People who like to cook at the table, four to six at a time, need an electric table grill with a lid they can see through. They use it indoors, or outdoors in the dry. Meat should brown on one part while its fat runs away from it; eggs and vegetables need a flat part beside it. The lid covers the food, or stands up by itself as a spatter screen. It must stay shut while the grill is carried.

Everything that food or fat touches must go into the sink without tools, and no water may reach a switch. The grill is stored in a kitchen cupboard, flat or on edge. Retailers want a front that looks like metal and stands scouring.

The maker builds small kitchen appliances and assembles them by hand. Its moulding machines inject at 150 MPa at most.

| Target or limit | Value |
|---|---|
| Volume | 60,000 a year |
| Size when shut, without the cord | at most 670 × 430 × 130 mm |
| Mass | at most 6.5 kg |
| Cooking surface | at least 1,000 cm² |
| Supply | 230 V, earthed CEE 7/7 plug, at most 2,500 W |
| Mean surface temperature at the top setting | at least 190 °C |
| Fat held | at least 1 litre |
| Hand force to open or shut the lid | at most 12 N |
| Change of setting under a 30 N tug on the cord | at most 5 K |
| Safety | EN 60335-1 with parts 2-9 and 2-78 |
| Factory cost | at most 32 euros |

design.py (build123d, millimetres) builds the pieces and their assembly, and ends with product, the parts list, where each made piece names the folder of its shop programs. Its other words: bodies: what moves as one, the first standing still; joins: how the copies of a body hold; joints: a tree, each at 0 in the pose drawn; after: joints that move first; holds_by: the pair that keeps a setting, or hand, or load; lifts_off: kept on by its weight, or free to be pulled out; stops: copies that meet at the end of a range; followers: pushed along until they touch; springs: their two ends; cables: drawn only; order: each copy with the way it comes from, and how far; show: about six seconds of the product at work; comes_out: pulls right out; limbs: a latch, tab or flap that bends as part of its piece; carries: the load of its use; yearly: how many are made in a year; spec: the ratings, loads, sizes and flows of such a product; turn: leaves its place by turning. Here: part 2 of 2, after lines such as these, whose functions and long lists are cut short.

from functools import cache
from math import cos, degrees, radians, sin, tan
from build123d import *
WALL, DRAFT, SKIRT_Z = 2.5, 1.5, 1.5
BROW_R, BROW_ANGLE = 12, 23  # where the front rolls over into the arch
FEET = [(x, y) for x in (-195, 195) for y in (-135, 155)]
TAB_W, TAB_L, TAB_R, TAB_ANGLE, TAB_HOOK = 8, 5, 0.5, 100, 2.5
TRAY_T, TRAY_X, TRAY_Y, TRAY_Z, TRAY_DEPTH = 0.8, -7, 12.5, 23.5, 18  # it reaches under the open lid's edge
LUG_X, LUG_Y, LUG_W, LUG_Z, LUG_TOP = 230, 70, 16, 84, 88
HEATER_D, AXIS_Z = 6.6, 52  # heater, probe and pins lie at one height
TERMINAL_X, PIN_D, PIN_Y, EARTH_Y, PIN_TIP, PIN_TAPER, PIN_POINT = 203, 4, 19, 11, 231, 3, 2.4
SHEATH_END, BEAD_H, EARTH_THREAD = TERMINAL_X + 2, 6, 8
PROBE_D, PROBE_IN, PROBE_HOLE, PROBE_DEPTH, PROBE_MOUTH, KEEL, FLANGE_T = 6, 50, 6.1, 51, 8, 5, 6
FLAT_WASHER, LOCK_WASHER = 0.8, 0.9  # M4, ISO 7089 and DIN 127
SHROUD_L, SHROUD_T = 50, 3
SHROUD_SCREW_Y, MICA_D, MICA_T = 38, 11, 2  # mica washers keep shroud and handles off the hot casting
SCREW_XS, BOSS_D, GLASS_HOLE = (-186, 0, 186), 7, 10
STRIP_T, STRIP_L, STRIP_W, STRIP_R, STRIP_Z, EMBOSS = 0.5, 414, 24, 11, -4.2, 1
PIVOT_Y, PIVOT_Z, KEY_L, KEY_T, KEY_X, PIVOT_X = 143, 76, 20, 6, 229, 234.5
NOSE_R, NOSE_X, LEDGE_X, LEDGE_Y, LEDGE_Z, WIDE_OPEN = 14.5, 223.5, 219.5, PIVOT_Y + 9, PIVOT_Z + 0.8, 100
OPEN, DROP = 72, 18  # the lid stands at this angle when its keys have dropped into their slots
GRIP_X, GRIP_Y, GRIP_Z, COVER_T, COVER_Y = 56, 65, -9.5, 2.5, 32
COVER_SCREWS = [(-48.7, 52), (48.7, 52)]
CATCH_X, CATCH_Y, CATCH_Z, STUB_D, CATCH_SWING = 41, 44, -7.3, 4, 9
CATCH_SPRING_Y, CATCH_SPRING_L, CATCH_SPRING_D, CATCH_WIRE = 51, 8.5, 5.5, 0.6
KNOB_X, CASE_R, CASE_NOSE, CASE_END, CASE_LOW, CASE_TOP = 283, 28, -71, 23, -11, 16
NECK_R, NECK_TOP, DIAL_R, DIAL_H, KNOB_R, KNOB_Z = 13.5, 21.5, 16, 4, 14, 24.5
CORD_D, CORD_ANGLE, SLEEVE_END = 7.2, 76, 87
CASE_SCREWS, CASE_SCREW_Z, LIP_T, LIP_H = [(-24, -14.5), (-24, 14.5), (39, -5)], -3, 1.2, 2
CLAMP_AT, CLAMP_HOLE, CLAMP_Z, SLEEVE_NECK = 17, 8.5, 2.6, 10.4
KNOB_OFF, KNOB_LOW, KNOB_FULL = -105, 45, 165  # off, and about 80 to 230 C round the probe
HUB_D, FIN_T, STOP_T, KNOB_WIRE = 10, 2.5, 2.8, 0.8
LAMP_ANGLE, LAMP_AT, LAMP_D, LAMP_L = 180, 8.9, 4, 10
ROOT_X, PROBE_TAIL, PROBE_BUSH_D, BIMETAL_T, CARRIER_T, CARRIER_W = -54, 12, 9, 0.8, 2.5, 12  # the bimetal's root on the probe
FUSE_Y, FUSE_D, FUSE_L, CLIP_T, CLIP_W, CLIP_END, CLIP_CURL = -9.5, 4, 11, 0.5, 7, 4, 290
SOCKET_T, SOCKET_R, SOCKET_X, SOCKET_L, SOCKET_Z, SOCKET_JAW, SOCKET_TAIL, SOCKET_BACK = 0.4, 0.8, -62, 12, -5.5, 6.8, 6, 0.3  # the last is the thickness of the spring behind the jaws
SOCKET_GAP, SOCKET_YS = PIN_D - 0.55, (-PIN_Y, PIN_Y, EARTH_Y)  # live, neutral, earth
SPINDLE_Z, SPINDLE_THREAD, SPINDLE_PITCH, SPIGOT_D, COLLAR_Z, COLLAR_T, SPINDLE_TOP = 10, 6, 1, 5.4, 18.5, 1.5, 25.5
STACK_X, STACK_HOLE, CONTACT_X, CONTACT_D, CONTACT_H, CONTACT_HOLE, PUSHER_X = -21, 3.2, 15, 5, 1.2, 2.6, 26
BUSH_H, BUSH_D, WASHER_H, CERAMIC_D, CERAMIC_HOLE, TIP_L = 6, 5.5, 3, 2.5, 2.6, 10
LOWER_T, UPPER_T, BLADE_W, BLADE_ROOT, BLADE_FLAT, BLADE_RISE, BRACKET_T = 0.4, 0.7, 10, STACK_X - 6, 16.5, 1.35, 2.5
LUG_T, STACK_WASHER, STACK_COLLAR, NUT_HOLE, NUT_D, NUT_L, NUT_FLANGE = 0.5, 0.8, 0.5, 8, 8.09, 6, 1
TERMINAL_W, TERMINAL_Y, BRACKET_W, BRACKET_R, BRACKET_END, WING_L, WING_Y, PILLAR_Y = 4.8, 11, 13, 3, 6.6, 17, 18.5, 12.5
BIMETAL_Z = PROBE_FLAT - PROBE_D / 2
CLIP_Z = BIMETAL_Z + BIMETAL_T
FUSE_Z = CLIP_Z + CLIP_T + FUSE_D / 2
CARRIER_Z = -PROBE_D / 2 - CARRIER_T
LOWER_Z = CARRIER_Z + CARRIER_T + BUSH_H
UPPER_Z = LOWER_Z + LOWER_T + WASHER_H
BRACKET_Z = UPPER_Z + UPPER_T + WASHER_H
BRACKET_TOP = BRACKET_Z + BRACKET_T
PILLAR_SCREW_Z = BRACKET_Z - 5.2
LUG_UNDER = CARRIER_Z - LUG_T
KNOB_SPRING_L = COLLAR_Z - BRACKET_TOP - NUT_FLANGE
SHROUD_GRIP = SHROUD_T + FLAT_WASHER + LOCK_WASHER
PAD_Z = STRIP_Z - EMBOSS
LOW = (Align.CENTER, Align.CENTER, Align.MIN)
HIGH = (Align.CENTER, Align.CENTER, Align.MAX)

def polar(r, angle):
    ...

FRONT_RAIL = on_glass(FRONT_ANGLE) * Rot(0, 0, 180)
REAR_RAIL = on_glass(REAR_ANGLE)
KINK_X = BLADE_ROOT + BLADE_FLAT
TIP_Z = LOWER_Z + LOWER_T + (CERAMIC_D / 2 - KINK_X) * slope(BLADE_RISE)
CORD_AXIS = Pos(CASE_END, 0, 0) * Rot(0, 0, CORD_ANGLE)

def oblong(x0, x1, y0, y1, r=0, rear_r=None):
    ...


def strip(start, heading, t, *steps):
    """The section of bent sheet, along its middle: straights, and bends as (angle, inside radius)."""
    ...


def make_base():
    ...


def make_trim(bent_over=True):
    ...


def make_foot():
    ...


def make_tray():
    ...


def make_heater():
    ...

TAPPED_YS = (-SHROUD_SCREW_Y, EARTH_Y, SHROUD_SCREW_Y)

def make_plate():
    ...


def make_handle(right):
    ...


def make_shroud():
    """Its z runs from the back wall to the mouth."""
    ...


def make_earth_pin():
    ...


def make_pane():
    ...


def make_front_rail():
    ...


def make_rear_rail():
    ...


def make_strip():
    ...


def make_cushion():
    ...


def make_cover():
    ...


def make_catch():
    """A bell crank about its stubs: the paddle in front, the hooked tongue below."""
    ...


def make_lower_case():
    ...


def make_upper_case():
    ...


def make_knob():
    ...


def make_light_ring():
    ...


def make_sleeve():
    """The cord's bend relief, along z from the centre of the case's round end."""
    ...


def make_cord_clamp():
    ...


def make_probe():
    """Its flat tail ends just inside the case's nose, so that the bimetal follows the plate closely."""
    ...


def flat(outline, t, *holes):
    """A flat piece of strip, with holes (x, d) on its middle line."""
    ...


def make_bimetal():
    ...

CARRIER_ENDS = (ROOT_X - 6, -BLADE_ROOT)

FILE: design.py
def make_carrier():
    """Ties the probe stiffly to the switch's stack, so that handling leaves the setting alone; being stainless, it passes on little heat."""
    return flat(oblong(*CARRIER_ENDS, -CARRIER_W / 2, CARRIER_W / 2, 2), CARRIER_T, (-STACK_X, STACK_HOLE), (ROOT_X, 3))  # M3 at the probe

def make_fuse_clip():
    """Its curl is crimped round the thermal fuse, and its foot leads the probe's heat to it."""
    with BuildPart() as p:
        with BuildSketch(Plane.YZ):
            add(strip((CLIP_END, CLIP_T / 2), 180, CLIP_T, CLIP_END - FUSE_Y, (-CLIP_CURL, FUSE_D / 2)))
        extrude(amount=CLIP_W / 2, both=True)
        Hole(STACK_HOLE / 2)
    return p.part


def blade_outline(end, side):
    """A contact blade with its terminal tab to one side."""
    return oblong(BLADE_ROOT, end, -BLADE_W / 2, BLADE_W / 2) + oblong(STACK_X - TERMINAL_W / 2, STACK_X + TERMINAL_W / 2, 0, side * TERMINAL_Y, 0.8)


UPPER_HOLES = [(STACK_X, BUSH_D + 0.2), (0, 2 * CERAMIC_D), (CONTACT_X, CONTACT_HOLE)]


def make_upper_blade():
    return flat(blade_outline(PUSHER_X + 3, -1), UPPER_T, *UPPER_HOLES)


BLADE_ARM = CONTACT_X + 3.5 - KINK_X
LOWER_CONTACT = Pos(KINK_X, 0, LOWER_T) * Rot(0, -BLADE_RISE, 0) * Pos(CONTACT_X - KINK_X, 0, 0)


def make_lower_blade():
    with BuildPart() as p:
        add(flat(blade_outline(KINK_X, 1), LOWER_T, (STACK_X, BUSH_D + 0.2)))
        with BuildSketch(Plane.XZ):
            add(strip((KINK_X, LOWER_T / 2), 0, LOWER_T, (BLADE_RISE, 1), BLADE_ARM))
        extrude(amount=BLADE_W / 2, both=True)
        with Locations(LOWER_CONTACT):
            Hole(CONTACT_HOLE / 2)
    return p.part


BRACKET_HALF = [(BRACKET_END, WING_Y), (BRACKET_END - WING_L, WING_Y), (BRACKET_END - WING_L, BRACKET_W / 2), (BLADE_ROOT - 1, BRACKET_W / 2)]
BRACKET_CORNERS = [*BRACKET_HALF, *[(x, -y) for x, y in BRACKET_HALF[::-1]]]


def make_bracket():
    """A tee: its stem tops the stack, and its wings stand on the case's pillars."""
    with BuildSketch() as outline:
        Polygon(*BRACKET_CORNERS, align=None)
        fillet(outline.vertices(), BRACKET_R)
    with BuildPart() as p:
        add(flat(outline.sketch, BRACKET_T, (0, NUT_HOLE)))
        with Locations((STACK_X, 0)):
            Cylinder((3 + BRACKET_T) / 2, BRACKET_T + STACK_COLLAR, align=LOW)
        with Locations((STACK_X, 0), (0, -PILLAR_Y), (0, PILLAR_Y)):
            Hole(3 / 2)  # M3
    return p.part


def make_nut():
    """The adjusting screw's M6 bush; its knurled shank is pressed into the bracket down to the flange."""
    return make_round((NUT_D, 0, NUT_L), (HUB_D, BRACKET_T, BRACKET_T + NUT_FLANGE), bore=SPINDLE_THREAD)


def make_spindle():
    """M6 below the collar, knurled above it."""
    with BuildPart() as p:
        add(make_round((SPINDLE_THREAD, SPINDLE_Z, COLLAR_Z - SPINDLE_PITCH), (SPIGOT_D, SPINDLE_Z, SPINDLE_TOP), (HUB_D, COLLAR_Z, COLLAR_Z + COLLAR_T)))
        Cylinder(CERAMIC_HOLE / 2, TIP_Z + TIP_L, align=LOW, mode=Mode.SUBTRACT)
    return p.part


def make_socket():
    """A spring clip whose jaws stand closer than the pin is thick."""
    with BuildPart() as p:
        with BuildSketch(Plane.YZ):
            top = SOCKET_T + SOCKET_R + SOCKET_JAW
            add(strip((-(SOCKET_GAP + SOCKET_T) / 2, top), -90, SOCKET_T, SOCKET_JAW, (90, SOCKET_R), SOCKET_GAP - 2 * SOCKET_R, (90, SOCKET_R), SOCKET_JAW))
        extrude(amount=SOCKET_L, dir=(1, 0, 0))
        with Locations((SOCKET_L, SOCKET_GAP / 2, top)):
            Box(SOCKET_TAIL, SOCKET_T, 4, align=(Align.MIN, Align.MIN, Align.MAX))  # the wire is welded to this tail
    return p.part


def make_socket_spring():
    """It lies round a socket and backs its jaws, as bronze may slacken in the heat."""
    gap, r = SOCKET_GAP + 2 * SOCKET_T, SOCKET_R + SOCKET_T
    with BuildPart() as p:
        with BuildSketch(Plane.YZ):
            add(strip((-(gap + SOCKET_BACK) / 2, SOCKET_BACK + r + SOCKET_JAW), -90, SOCKET_BACK, SOCKET_JAW, (90, r), gap - 2 * r, (90, r), SOCKET_JAW))
        extrude(amount=SOCKET_L, dir=(1, 0, 0))
    return p.part


def make_round(*steps, bore=0):
    """A round piece, from steps of (diameter, z0, z1)."""
    with BuildPart() as p:
        for d, z0, z1 in steps:
            with Locations((0, 0, z0)):
                Cylinder(d / 2, z1 - z0, align=LOW)
        if bore:
            Hole(bore / 2)
    return p.part


def make_contact(t):
    """A silver contact, riveted through a blade of thickness t."""
    with BuildPart() as p:
        add(make_round((CONTACT_D, 0, CONTACT_H), (CONTACT_HOLE, -t, 0), (3.8, -t - 0.6, -t)))
        with Locations((0, 0, CONTACT_H - 10)):
            Sphere(10, mode=Mode.INTERSECT)
    return p.part


def make_earth_lug():
    return flat(oblong(-2, 2, 0, 11, 1) + oblong(-3, 3, -3, 3, 2.9), LUG_T, (0, STACK_HOLE))


def make_lock_washer(d, outer, t):
    """DIN 127, pressed flat."""
    with BuildPart() as p:
        add(make_round((outer, 0, t), bore=d + 0.1))
        with Locations(Pos(outer / 2, 0, t / 2) * Rot(30, 0, 0)):
            Box(outer / 2, 0.3, 4 * t, mode=Mode.SUBTRACT)
    return p.part


def make_screw(d, length, head, high):
    """A pan head screw with a cross recess."""
    with BuildPart() as p:
        Cylinder(head / 2, high, align=LOW)
        fillet(p.edges().group_by(Axis.Z)[-1], high / 2)
        Cylinder(d / 2, length, align=HIGH)
        with Locations((0, 0, high), Pos(0, 0, high) * Rot(0, 0, 90)):
            Box(head / 2, d / 5, high, mode=Mode.SUBTRACT)
    return p.part


def make_plug():
    """CEE 7/7, its pins of 4.8 at 19 centres toward -z."""
    with BuildPart() as p:
        add(make_round((36.8, 0, 17.5), (39.5, 17.5, 21.5), (10, 38, 62)))
        with Locations((0, 25.2, 0), (0, -25.2, 0)):
            Box(9, 20, 17.5, align=LOW, mode=Mode.SUBTRACT)
        with BuildSketch(Plane.XY.offset(21.5)):
            Circle(39.5 / 2)
        with BuildSketch(Plane.XY.offset(38)):
            RectangleRounded(22, 15, 6)
        loft()
    return p.part


def make_plug_contacts():
    with BuildPart() as p:
        with GridLocations(19, 0, 2, 1):
            Cylinder(2.4, 19, align=HIGH)
        fillet(p.edges().group_by(Axis.Z)[0], 1.7)
        with GridLocations(0, 31.2, 1, 2):
            Box(5, 0.8, 17, align=LOW)
    return p.part


LID = Pos(0, PIVOT_Y, PIVOT_Z - DROP) * Rot(-OPEN, 0, 0) * Pos(0, -PIVOT_Y, -PIVOT_Z)
FRONT, REAR = LID * FRONT_RAIL, LID * REAR_RAIL
CONTROL = Pos(KNOB_X, 0, AXIS_Z)
CORD, SWITCH = CONTROL * CORD_AXIS, CONTROL * Rot(0, 0, 180)
TERMINAL = Location(Plane.YZ.offset(TERMINAL_X)) * Pos(0, AXIS_Z, 0)
PLUG = CORD * Pos(360, 0, 39.5 / 2 - AXIS_Z) * Rot(0, -90, 0) * Rot(0, 0, 90)
FLIP = Rot(180, 0, 0)

if __name__ == "__main__":
    foot, inner_strip, cushion, socket, socket_spring = make_foot(), make_strip(), make_cushion(), make_socket(), make_socket_spring()
    short_screw, case_screw, handle_screw = make_screw(2.9, 9.5, 5.5, 2.4), make_screw(2.9, 13, 5.5, 2.4), make_screw(4.2, 16, 8, 3.5)
    washer, flat_washer, lock_washer = make_round((11, 0, WASHER_H), bore=BUSH_D + 0.2), make_round((9, 0, FLAT_WASHER), bore=4.3), make_lock_washer(4, 7.6, LOCK_WASHER)
    mica, bead = make_round((MICA_D, 0, MICA_T), bore=4.3), make_round((HEATER_D, 0, BEAD_H), bore=PIN_D)
    shroud_screw, small_screw, small_washer = make_screw(4, 16, 8, 3.1), make_screw(3, 8, 5.6, 2.4), make_lock_washer(3, 6.2, STACK_WASHER)
    stack, root = CONTROL * Pos(-STACK_X, 0, 0), CONTROL * Pos(ROOT_X, 0, CLIP_Z)
    ears = [TERMINAL * Pos(y, 0, MICA_T) for y in (-SHROUD_SCREW_Y, SHROUD_SCREW_Y)]
    lugs = [Pos(x, y, 0) for x in (-LUG_X, LUG_X) for y in (-LUG_Y, LUG_Y)]
    assembly = Compound(children=[
        Location() * make_base(),  # Base-1
        Location() * make_trim(),  # Front trim-1
        *[Pos(x, y, 0) * foot for x, y in FEET],  # Foot
        Pos(TRAY_X, TRAY_Y, TRAY_Z) * make_tray(),  # Grease tray-1
        Location() * make_plate(),  # Plate-1
        Location() * make_heater(),  # Heater-1
        *[TERMINAL * Pos(y, 0, SHEATH_END - TERMINAL_X) * bead for y in (-PIN_Y, PIN_Y)],  # Terminal bead
        Location() * make_handle(False),  # Left handle-1
        Location() * make_handle(True),  # Right handle-1
        *[lug * Pos(0, 0, LUG_TOP) * mica for lug in lugs],  # Mica washer
        *[lug * Pos(0, 0, LUG_Z) * FLIP * handle_screw for lug in lugs],  # Handle screw
        TERMINAL * Pos(0, 0, MICA_T) * make_shroud(),  # Terminal shroud-1
        *[ear * FLIP * mica for ear in ears],  # Mica washer
        *[ear * Pos(0, 0, SHROUD_T) * flat_washer for ear in ears],  # Flat washer
        *[ear * Pos(0, 0, SHROUD_T + FLAT_WASHER) * lock_washer for ear in ears],  # Lock washer
        *[ear * Pos(0, 0, SHROUD_GRIP) * shroud_screw for ear in ears],  # Shroud screw
        TERMINAL * Pos(EARTH_Y, 0, 0) * lock_washer,  # Lock washer-3
        TERMINAL * Pos(EARTH_Y, 0, LOCK_WASHER) * make_earth_pin(),  # Earth pin-1
        LID * make_pane(),  # Glass pane-1
        FRONT * make_front_rail(),  # Front rail-1
        REAR * make_rear_rail(),  # Rear rail-1
        *[r * Pos(0, 0, STRIP_Z) * inner_strip for r in (FRONT, REAR)],  # Inner strip
        *[r * Pos(x, 0, PAD_Z - 0.2) * cushion for r in (FRONT, REAR) for x in SCREW_XS],  # Glass cushion
        *[r * Pos(x, 0, PAD_Z - STRIP_T) * FLIP * short_screw for r in (FRONT, REAR) for x in SCREW_XS],  # Rail screw
        FRONT * Pos(0, CATCH_Y, CATCH_Z) * make_catch(),  # Catch-1
        FRONT * Pos(0, CATCH_SPRING_Y, CATCH_Z) * make_round((CATCH_SPRING_D, 0, CATCH_SPRING_L), bore=CATCH_SPRING_D - 2 * CATCH_WIRE),  # Catch spring-1

        FRONT * Pos(0, 0, GRIP_Z) * make_cover(),  # Catch cover-1
        *[FRONT * Pos(x, y, GRIP_Z - COVER_T) * FLIP * short_screw for x, y in COVER_SCREWS],  # Cover screw
        CONTROL * make_lower_case(),  # Lower case-1
        CONTROL * make_upper_case(),  # Upper case-1
        *[CONTROL * Pos(x, y, CASE_SCREW_Z) * FLIP * case_screw for x, y in CASE_SCREWS],  # Case screw
        *[CONTROL * Pos(SOCKET_X, y, SOCKET_Z) * socket for y in SOCKET_YS],  # Socket clip
        *[CONTROL * Pos(SOCKET_X, y, SOCKET_Z - SOCKET_BACK) * socket_spring for y in SOCKET_YS],  # Socket spring
        CONTROL * make_probe(),  # Probe-1
        CONTROL * Pos(CASE_NOSE + WALL + 0.1, 0, 0) * Rot(0, 90, 0) * make_round((PROBE_BUSH_D, -3, 0), (11, 0, 1.2), bore=PROBE_HOLE),  # Probe bush-1
        CONTROL * Pos(0, 0, CARRIER_Z) * make_carrier(),  # Probe carrier-1
        CONTROL * Pos(0, 0, BIMETAL_Z) * make_bimetal(),  # Bimetal strip-1
        root * make_fuse_clip(),  # Fuse clip-1
        root * Pos(0, 0, CLIP_T) * small_washer,  # Stack washer-2
        root * Pos(0, 0, CLIP_T + STACK_WASHER) * small_screw,  # Probe screw-1
        stack * Pos(0, 0, LOWER_Z) * make_round((11, -BUSH_H, 0), (BUSH_D, 0, BRACKET_Z - LOWER_Z - 0.3), bore=STACK_HOLE),  # Ceramic bush-1
        *[stack * Pos(0, 0, z - WASHER_H) * washer for z in (UPPER_Z, BRACKET_Z)],  # Ceramic washer
        SWITCH * Pos(0, 0, LOWER_Z) * make_lower_blade(),  # Lower contact blade-1
        SWITCH * Pos(0, 0, UPPER_Z) * make_upper_blade(),  # Upper contact blade-1
        SWITCH * Pos(0, 0, LOWER_Z) * LOWER_CONTACT * make_contact(LOWER_T),  # Lower contact-1

        SWITCH * Pos(CONTACT_X, 0, UPPER_Z) * FLIP * make_contact(UPPER_T),  # Upper contact-1
        SWITCH * Pos(0, 0, BRACKET_Z) * make_bracket(),  # Bracket-1
        *[SWITCH * Pos(0, y, PILLAR_SCREW_Z) * FLIP * small_screw for y in (-PILLAR_Y, PILLAR_Y)],  # Bracket screw
        CONTROL * Pos(0, 0, BRACKET_Z) * make_nut(),  # Threaded bush-1
        stack * Pos(0, 0, LUG_UNDER) * make_earth_lug(),  # Earth lug-1
        stack * Pos(0, 0, LUG_UNDER) * FLIP * small_washer,  # Stack washer-1
        stack * Pos(0, 0, LUG_UNDER - STACK_WASHER) * FLIP * make_screw(3, 20, 5.6, 2.4),  # Stack screw-1
        SWITCH * Pos(PUSHER_X, 0, 0) * make_round((CERAMIC_D, BIMETAL_Z, UPPER_Z), (3.5, CLIP_Z, UPPER_Z)),  # Ceramic pin-1
        CONTROL * Pos(0, 0, TIP_Z) * make_round((CERAMIC_D, 0, TIP_L)),  # Ceramic tip-1
        CONTROL * make_spindle(),  # Adjusting screw-1
        CONTROL * Pos(0, 0, BRACKET_TOP + NUT_FLANGE) * make_round((HUB_D, 0, KNOB_SPRING_L), bore=HUB_D - 2 * KNOB_WIRE),  # Knob spring-1
        CONTROL * make_knob(),  # Knob-1
        CONTROL * Pos(0, 0, KNOB_Z) * make_light_ring(),  # Light ring-1
        CONTROL * Pos(polar(LAMP_AT, LAMP_ANGLE)) * make_round((LAMP_D, NECK_TOP - LAMP_L, NECK_TOP)),  # Neon lamp-1
        CONTROL * Pos(ROOT_X, FUSE_Y, FUSE_Z) * Rot(0, 90, 0) * make_round((FUSE_D, -FUSE_L / 2, FUSE_L / 2)),  # Thermal fuse-1
        CORD * Rot(0, 90, 0) * make_sleeve(),  # Cord sleeve-1
        CORD * Pos(CLAMP_AT, 0, CLAMP_Z) * make_cord_clamp(),  # Cord clamp-1
        *[CORD * Pos(CLAMP_AT, y, CLAMP_Z + 3) * short_screw for y in (-CLAMP_HOLE, CLAMP_HOLE)],  # Clamp screw
        PLUG * make_plug(),  # Mains plug-1
        PLUG * make_plug_contacts(),  # Plug contacts-1
    ])


def at(frame, *point):
    return list((frame * Pos(*point)).position)


def way(frame, *direction):
    return list((frame * Pos(*direction)).position - frame.position)


def wire(d, colour, *points):
    """A lead inside the control."""
    ahead = [Vector(b) - Vector(a) for a, b in zip(points[:1] + points, points[1:] + points[-1:])]
    return {"d": d, "finish": f"{colour} plastic", "through": [["control", at(CONTROL, *p), list(v.normalized())] for p, v in zip(points, ahead)]}


def copies(name, count, first=1):
    return [f"{name}-{k}" for k in range(first, first + count)]


def put(names, direction=(0, 0, 1), travel=30):
    return {"put": [names] if isinstance(names, str) else names, "from": list(direction), "travel": travel}


def pair(first, second, direction=(0, 0, 1)):
    """Two pieces that are joined on the bench and go in together."""
    group = f"{first[:-2].lower()} unit"
    return [{"group": group, "steps": [{"put": [first]}, put(second, direction)]}, put(f"@{group}", travel=40)]


def made(name, material, finish, **more):
    return {name: {"folder": name.lower().replace(" ", "_"), "material": material, "finish": finish, **more}}


def bought(name, what, material, finish, grams, **more):
    return {name: {"bought": what, "material": material, "finish": finish, "grams": grams, **more}}


def thread(male, d, pitch, start, end):
    return {"male": male, "d": d, "pitch": pitch, "from": start, "to": end}


BLACK, DARK, DOWN, RIGHT = "#3a3a3c plastic", "#1c1c1c plastic", (0, 0, -1), (1, 0, 0)
PLUG_NAME = "earthed plug CEE 7/7, 10 A 250 V, moulded on a rubber cord H05RN-F 3G1"
CORES = at(CORD_AXIS, CLAMP_AT - 5, 0, 0)
LIVE, NEUTRAL, EARTH = [(SOCKET_X + SOCKET_L + SOCKET_TAIL - 1, y + SOCKET_GAP / 2 + SOCKET_T / 2, 0.5) for y in SOCKET_YS]
LUG = (-STACK_X, 10, LUG_UNDER)
LAMP = (*list(polar(LAMP_AT, LAMP_ANGLE))[:2], NECK_TOP - LAMP_L)
HEATER_NAME = "tubular heating element 230 V 2200 W, 6.6 mm sheath, 17 mm cold ends, sealed, with steatite beads and 4 mm pins"
STACK = ["Probe-1", "Probe bush-1", "Probe carrier-1", "Probe screw-1", "Fuse clip-1", "Bimetal strip-1", "Ceramic pin-1", "Ceramic bush-1", "Lower contact blade-1", "Lower contact-1", *copies("Ceramic washer", 2),
         "Upper contact blade-1", "Upper contact-1", "Bracket-1", "Threaded bush-1", "Earth lug-1", *copies("Stack washer", 2), "Stack screw-1", *copies("Bracket screw", 2)]

product = {
    "name": "Electric table grill with glass lid",
    "yearly": 60000,
    "pieces": {
        **made("Base", "PBT-GF30 V0", BLACK),
        # The cut edges of trim, tray and inner strips are brushed off
        **made("Front trim", "stainless steel 430", "brushed stainless steel", set=True),
        **made("Foot", "rubber EPDM", "black rubber"),
        **made("Grease tray", "aluminium 3003-H14", "aluminium"),
        # The plate's dark coat is PTFE, and the heater's ends are sealed after it is baked
        **made("Plate", "aluminium A380", "#4a4846 paint", threads=[thread(False, 4, 0.7, [TERMINAL_X, y, AXIS_Z], [TERMINAL_X - FLANGE_T, y, AXIS_Z]) for y in TAPPED_YS]),
        # Handles, shroud and case are of mineral-filled phenolic that lasts at 200 C
        **made("Left handle", "bakelite", BLACK),
        **made("Right handle", "bakelite", BLACK),
        **made("Terminal shroud", "bakelite", DARK),
        **made("Earth pin", "brass C260", "nickel", threads=[thread(True, 4, 0.7, [0, 0, -0.7], [0, 0, -EARTH_THREAD])]),
        **made("Front rail", "PBT-GF30", BLACK),
        **made("Rear rail", "PBT-GF30", BLACK),
        **made("Inner strip", "stainless steel 304", "stainless steel"),
        **made("Glass cushion", "silicone", "grey rubber"),
        **made("Catch", "PBT-GF30", BLACK),
        **made("Catch spring", "stainless steel 304", "stainless steel"),
        **made("Catch cover", "PBT-GF30", BLACK),
        **made("Lower case", "bakelite", DARK),
        **made("Upper case", "bakelite", DARK),
        **made("Socket clip", "phosphor bronze", "nickel", flexible=True),
        **made("Socket spring", "stainless steel 304", "stainless steel", flexible=True),
        **made("Probe", "copper", "nickel"),
        **made("Probe carrier", "stainless steel 304", "stainless steel", threads=[thread(False, 3, 0.5, [ROOT_X, 0, 0], [ROOT_X, 0, CARRIER_T])]),
        **made("Fuse clip", "copper", "nickel"),
        **made("Lower contact blade", "phosphor bronze", "phosphor bronze", flexible=True),
        **made("Upper contact blade", "phosphor bronze", "phosphor bronze", flexible=True),
        **made("Bracket", "steel DC01", "zinc steel", threads=[thread(False, 3, 0.5, [STACK_X, 0, 0], [STACK_X, 0, BRACKET_T + STACK_COLLAR]),
                                                              *[thread(False, 3, 0.5, [0, y, 0], [0, y, BRACKET_T]) for y in (-PILLAR_Y, PILLAR_Y)]]),
        **made("Threaded bush", "brass C260", "brass", threads=[thread(False, SPINDLE_THREAD, SPINDLE_PITCH, [0, 0, 0], [0, 0, NUT_L])]),
        **made("Adjusting screw", "brass C260", "brass", threads=[thread(True, SPINDLE_THREAD, SPINDLE_PITCH, [0, 0, SPINDLE_Z], [0, 0, COLLAR_Z - SPINDLE_PITCH])]),
        **made("Knob spring", "stainless steel 304", "stainless steel"),
        **made("Knob", "PBT-GF30 V0", "#3c3c3e plastic"),
        **made("Light ring", "PC V0", "red clear plastic"),
        **made("Cord sleeve", "rubber EPDM", "black rubber"),
        **made("Cord clamp", "PBT-GF30 V0", DARK),
        **bought("Heater", HEATER_NAME, "stainless steel", "stainless steel", 250),
        **bought("Terminal bead", HEATER_NAME, "ceramic", "white ceramic", 0.35),
        **bought("Mica washer", "mica washer 11 x 4.3 x 2", "mica", "#b8ab8e plastic", 0.35),
        **bought("Glass pane", "toughened glass 4 mm, curved and drilled", "glass", "clear", 1190),
        **bought("Bimetal strip", "bimetal strip 10 x 0.8 with a copper middle layer, 130 W/mK, bends 0.011 mm/K at its pin", "nickel steel", "steel", 2.3),
        **bought("Ceramic bush", "steatite shoulder bush 11 x 5.5", "ceramic", "white ceramic", 1.7),
        **bought("Probe bush", "steatite shoulder bush 11 x 9, bore 6.1", "ceramic", "white ceramic", 0.5),
        **bought("Ceramic washer", "steatite washer 11 x 3", "ceramic", "white ceramic", 0.6),
        **bought("Ceramic pin", "steatite shoulder pin 3.5 x 7", "ceramic", "white ceramic", 0.2),
        **bought("Ceramic tip", "steatite pin 2.5 x 10", "ceramic", "white ceramic", 0.1),
        **bought("Lower contact", "AgNi contact, head 5 x 1.2, 250 V 16 A, as riveted", "copper", "silver", 0.3),
        **bought("Upper contact", "AgNi contact, head 5 x 1.2, 250 V 16 A, as riveted", "copper", "silver", 0.3),
        **bought("Earth lug", "toothed earth lug M3", "brass", "tin", 0.2),
        **bought("Neon lamp", "neon lamp 4 x 10, 230 V 0.2 W with resistor", "glass", "orange glass", 0.5),
        **bought("Thermal fuse", "thermal fuse 240 C, 250 V 15 A, in an insulating ceramic body", "ceramic", "white ceramic", 1),
        **bought("Mains plug", PLUG_NAME, "pvc", "black plastic", 150),
        **bought("Plug contacts", PLUG_NAME, "brass, nickel plated", "nickel", 7),
        **{name: {"bought": "TAPPING 2.9x9.5", "material": "stainless steel", "finish": "stainless steel"} for name in ("Rail screw", "Cover screw", "Clamp screw")},
        "Case screw": {"bought": "TAPPING 2.9x13"},
        "Handle screw": {"bought": "TAPPING 4.2x16", "material": "stainless steel", "finish": "stainless steel"},
        "Shroud screw": {"bought": "ISO7045 M4x16", "material": "stainless steel", "finish": "stainless steel"},
        **{name: {"bought": "ISO7045 M3x8"} for name in ("Probe screw", "Bracket screw")},
        "Stack screw": {"bought": "ISO7045 M3x20"},
        "Flat washer": {"bought": "ISO7089 M4", "material": "stainless steel", "finish": "stainless steel"},
        **bought("Lock washer", "spring lock washer M4, DIN 127 B, 4.1 x 7.6 x 0.9", "stainless steel", "stainless steel", 0.19),
        **bought("Stack washer", "spring lock washer M3, DIN 127 B, 3.1 x 6.2 x 0.8", "stainless steel", "stainless steel", 0.11),
    },
    "bodies": {
        "frame": ["Base-1"],
        "lid": ["Glass pane-1", "Front rail-1", "Rear rail-1", *copies("Inner strip", 2), *copies("Glass cushion", 6), *copies("Rail screw", 6), "Catch spring-1", "Catch cover-1", *copies("Cover screw", 2)],
        "catch": ["Catch-1"],
        "control": ["Lower case-1", "Upper case-1", *copies("Case screw", 3), *copies("Socket clip", 3), *copies("Socket spring", 3), *STACK, "Knob spring-1", "Neon lamp-1", "Thermal fuse-1", "Cord sleeve-1", "Cord clamp-1", *copies("Clamp screw", 2)],
        "knob": ["Adjusting screw-1", "Ceramic tip-1", "Knob-1", "Light ring-1"],
    },
    "joins": [
        ["Front trim-1", "Base-1", "stake"],  # its upper tabs hook into slots, and its lower tabs are bent over
        *[[foot, "Base-1", "press"] for foot in copies("Foot", 4)],
        ["Grease tray-1", "Base-1", "rests"], ["Left handle-1", "Base-1", "rests"], ["Right handle-1", "Base-1", "rests"],
        ["Plate-1", "Heater-1", "overmould"],  # cast in
        ["Lower contact-1", "Lower contact blade-1", "stake"], ["Upper contact-1", "Upper contact blade-1", "stake"],
        ["Ceramic pin-1", "Bimetal strip-1", "glue"], ["Ceramic tip-1", "Adjusting screw-1", "glue"],  # ceramic cement
        ["Threaded bush-1", "Bracket-1", "press"], ["Thermal fuse-1", "Fuse clip-1", "crimp"],
        ["Knob-1", "Adjusting screw-1", "press"],  # pressed on at the top mark, once the screw has been set to open with the probe's seat at 230 C
        ["Cord sleeve-1", "Lower case-1", "clamp"],  # the case screws draw the halves shut on its neck
        ["Light ring-1", "Knob-1", "glue"], ["Neon lamp-1", "Upper case-1", "glue"],
    ],
    "joints": [
        # The lid drops, and its keys hold it, only at the angle drawn; it is lifted by hand to swing, and rests shut or wide open
        {"name": "lid", "type": "turn-slide", "on": "frame", "moves": "lid", "at": [0, PIVOT_Y, PIVOT_Z - DROP], "axis": [0, 0, 1], "about": [1, 0, 0],
         "range": {"slide": [0, DROP], "turn": [OPEN - WIDE_OPEN, OPEN]}, "after": {"lid.slide": DROP, "catch": CATCH_SWING}, "lifts_off": True, "holds_by": ["Rear rail-1", "Base-1"]},
        {"name": "catch", "type": "hinge", "on": "lid", "moves": "catch", "at": at(FRONT, 0, CATCH_Y, CATCH_Z), "axis": [-1, 0, 0], "range": [0, CATCH_SWING]},
        {"name": "control", "type": "slide", "on": "frame", "moves": "control", "at": [TERMINAL_X, 0, AXIS_Z], "axis": [1, 0, 0], "range": [0, 110], "comes_out": True, "holds_by": ["Socket clip-1", "Heater-1"]},
        {"name": "knob", "type": "screw", "on": "control", "moves": "knob", "at": at(CONTROL, 0, 0, BRACKET_Z), "axis": [0, 0, 1], "pitch": SPINDLE_PITCH,
         "range": [KNOB_OFF, KNOB_FULL], "holds_by": ["Knob spring-1", "Adjusting screw-1"]},
    ],
    "stops": [
        {"joint": "lid.slide", "at": 0, "between": ["Rear rail-1", "Base-1"]},
        {"joint": "lid.turn", "at": OPEN, "between": ["Front rail-1", "Base-1"]},
        {"joint": "lid.turn", "at": OPEN - WIDE_OPEN, "between": ["Rear rail-1", "Base-1"]},
        {"joint": "catch", "at": 0, "between": ["Catch-1", "Catch cover-1"]},
        {"joint": "catch", "at": CATCH_SWING, "between": ["Catch-1", "Front rail-1"]},
        {"joint": "control", "at": 0, "between": ["Upper case-1", "Terminal shroud-1"]},
        *[{"joint": "knob", "at": end, "between": ["Knob-1", "Upper case-1"]} for end in (KNOB_OFF, KNOB_FULL)],
    ],
    # Toward off, the screw's tip presses the lower blade down and holds the contacts apart.
    # In use the bimetal bends up, by 2 at the top mark, and its pin lifts the upper blade; the lower one follows until it meets the tip,
    # and the contacts part. Of these movements only the lower blade's, down from where it sits, is listed
    "limbs": [{"name": "switch", "of": "Lower contact blade-1", "box": [[KINK_X - 2, -BLADE_W, -1], [PUSHER_X, BLADE_W, 3]], "at": at(SWITCH, KINK_X - 2, 0, LOWER_Z + LOWER_T / 2),
               "axis": [0, -1, 0], "range": [0, 1.5], "with": ["Lower contact-1"]}],
    "followers": [{"joint": "switch", "between": ["switch", "Ceramic tip-1"], "toward": -1}],
    "springs": [
        {"copy": "Catch spring-1", "from": ["catch", at(FRONT, 0, CATCH_SPRING_Y, CATCH_Z)], "to": ["lid", at(FRONT, 0, CATCH_SPRING_Y, CATCH_Z + CATCH_SPRING_L)]},
        {"copy": "Knob spring-1", "from": ["control", at(CONTROL, 0, 0, BRACKET_TOP + NUT_FLANGE)], "to": ["knob", at(CONTROL, 0, 0, COLLAR_Z)]},
    ],
    # The cord is 1.5 m long, and the leads in the control have heat-proof sleeves and are welded to their tabs
    "cables": [
        {"d": CORD_D, "finish": "black rubber", "through": [*[["control", at(CORD, r, 0, 0), way(CORD, 1, 0, 0)] for r in (CLAMP_AT - 5, SLEEVE_END, SLEEVE_END + 70)], ["frame", at(PLUG, 0, 0, 62), way(CORD, 1, 0, 0)]]},
        wire(2, "brown", CORES, (25.5, 9.5, 3), (1 - STACK_X, 10, UPPER_Z)),
        wire(2, "brown", (-STACK_X, -10, LOWER_Z), (12, -16, 3), (2, -21.5, 3), (-26, -21.5, 3), (-39, -12, 3), (ROOT_X + FUSE_L / 2, FUSE_Y, FUSE_Z)),
        wire(2, "brown", (ROOT_X - FUSE_L / 2, FUSE_Y, FUSE_Z), (-64, -10, 5), (-60, -12, 9), (-50, -14, 7), LIVE),
        wire(2, "blue", CORES, (19, 11, -1), (10, 15, 0), (4, 21, 2), (-26, 22, 2), NEUTRAL),
        wire(2, "green", CORES, (29, 8, 1.5), (33.5, 5.5, 4), (39.5, 4.5, 4), (43, 4.5, -1), (39, 5.5, -5.5), (30, 8.5, -6), LUG),  # a slack loop: if the cord slips, the earth core is the last to come taut
        wire(2, "green", LUG, (11, 14, -4), (4, 21, -2), (-26, 22, -1.5), (-36, 16, 0), EARTH),
        *[wire(1, "white", LAMP, (-11, 5 * side, 11), (-24, 8 * side, 11), (-38, 14 * side, 7), socket) for side, socket in ((-1, LIVE), (1, NEUTRAL))],
    ],

    "order": [
        {"put": ["Base-1"]},
        put("Front trim-1", (0, *list(polar(1, 180 + BROW_ANGLE - TAB_ANGLE))[:2]), 90),
        put(copies("Foot", 4), DOWN),
        put("Grease tray-1", travel=100),
        {"group": "plate", "steps": [
            {"put": ["Heater-1", *copies("Terminal bead", 2)]}, put("Plate-1"),
            *[put(names, RIGHT, 70) for names in ("Lock washer-3", "Earth pin-1", copies("Mica washer", 2, 5), "Terminal shroud-1", copies("Flat washer", 2), copies("Lock washer", 2), copies("Shroud screw", 2))],
            put(copies("Mica washer", 4)), put(["Left handle-1", "Right handle-1"], travel=80), put(copies("Handle screw", 4), DOWN, 60)]},
        put("@plate", travel=100),
        {"group": "lid", "steps": [
            {"put": ["Glass pane-1"]},
            *[step for frame, name, k in ((FRONT, "Front rail-1", 0), (REAR, "Rear rail-1", 1)) for step in (
                put(copies("Glass cushion", 3, 1 + 3 * k), way(frame, *DOWN)), put(name, way(frame, 0, 0, 1), 50),
                put(f"Inner strip-{k + 1}", way(frame, *DOWN), 40), put(copies("Rail screw", 3, 1 + 3 * k), way(frame, *DOWN)))],
            *[put(names, way(FRONT, *DOWN), 50) for names in ("Catch spring-1", "Catch-1", "Catch cover-1", copies("Cover screw", 2))]]},
        put("@lid", travel=90),
        {"group": "control", "steps": [
            {"put": ["Lower case-1"]}, put(copies("Socket spring", 3)), put(copies("Socket clip", 3)),
            {"group": "stack", "steps": [
                {"put": ["Probe carrier-1"]}, put("Probe-1"), *pair("Bimetal strip-1", "Ceramic pin-1"), *pair("Fuse clip-1", "Thermal fuse-1", RIGHT),
                put("Stack washer-2"), put("Probe screw-1"), put("Probe bush-1", (-1, 0, 0), 70), put("Ceramic bush-1"),
                *pair("Lower contact blade-1", "Lower contact-1"), put("Ceramic washer-1"),
                *pair("Upper contact blade-1", "Upper contact-1", DOWN), put("Ceramic washer-2"), *pair("Bracket-1", "Threaded bush-1"),
                *[put(name, DOWN) for name in ("Earth lug-1", "Stack washer-1", "Stack screw-1")],
                put("Knob spring-1"), *pair("Adjusting screw-1", "Ceramic tip-1", DOWN)]},
            put("@stack"), put(copies("Bracket screw", 2), DOWN), put("Cord sleeve-1"), put("Cord clamp-1"), put(copies("Clamp screw", 2)),
            *pair("Upper case-1", "Neon lamp-1"), put(copies("Case screw", 3), DOWN), *pair("Knob-1", "Light ring-1", DOWN)]},
        put("@control", RIGHT, 120),
        put(["Mains plug-1", "Plug contacts-1"]),  # the plug comes on its cord, which goes in with the sleeve
    ],
    "show": [
        {"move": {"knob": KNOB_FULL}, "seconds": 1}, {"light": True, "seconds": 0.5},
        {"move": {"lid.slide": DROP, "catch": CATCH_SWING}, "seconds": 0.5}, {"move": {"lid.turn": OPEN}, "seconds": 1.3}, {"move": {"catch": 0}, "seconds": 0.5},
        {"move": {"catch": CATCH_SWING}, "seconds": 0.4}, {"move": {"lid.turn": 0}, "seconds": 1.3}, {"move": {"lid.slide": 0, "catch": 0}, "seconds": 0.5},
        {"move": {"knob": KNOB_OFF}, "seconds": 0.8}, {"light": False, "seconds": 0.2},
    ],
    "carries": [{"on": ["Plate-1"], "newtons": 50}],
    "spec": {"volts": 230, "watts": 2200, "grams": 5500, "hot": {"Heater-1": 250}},
}
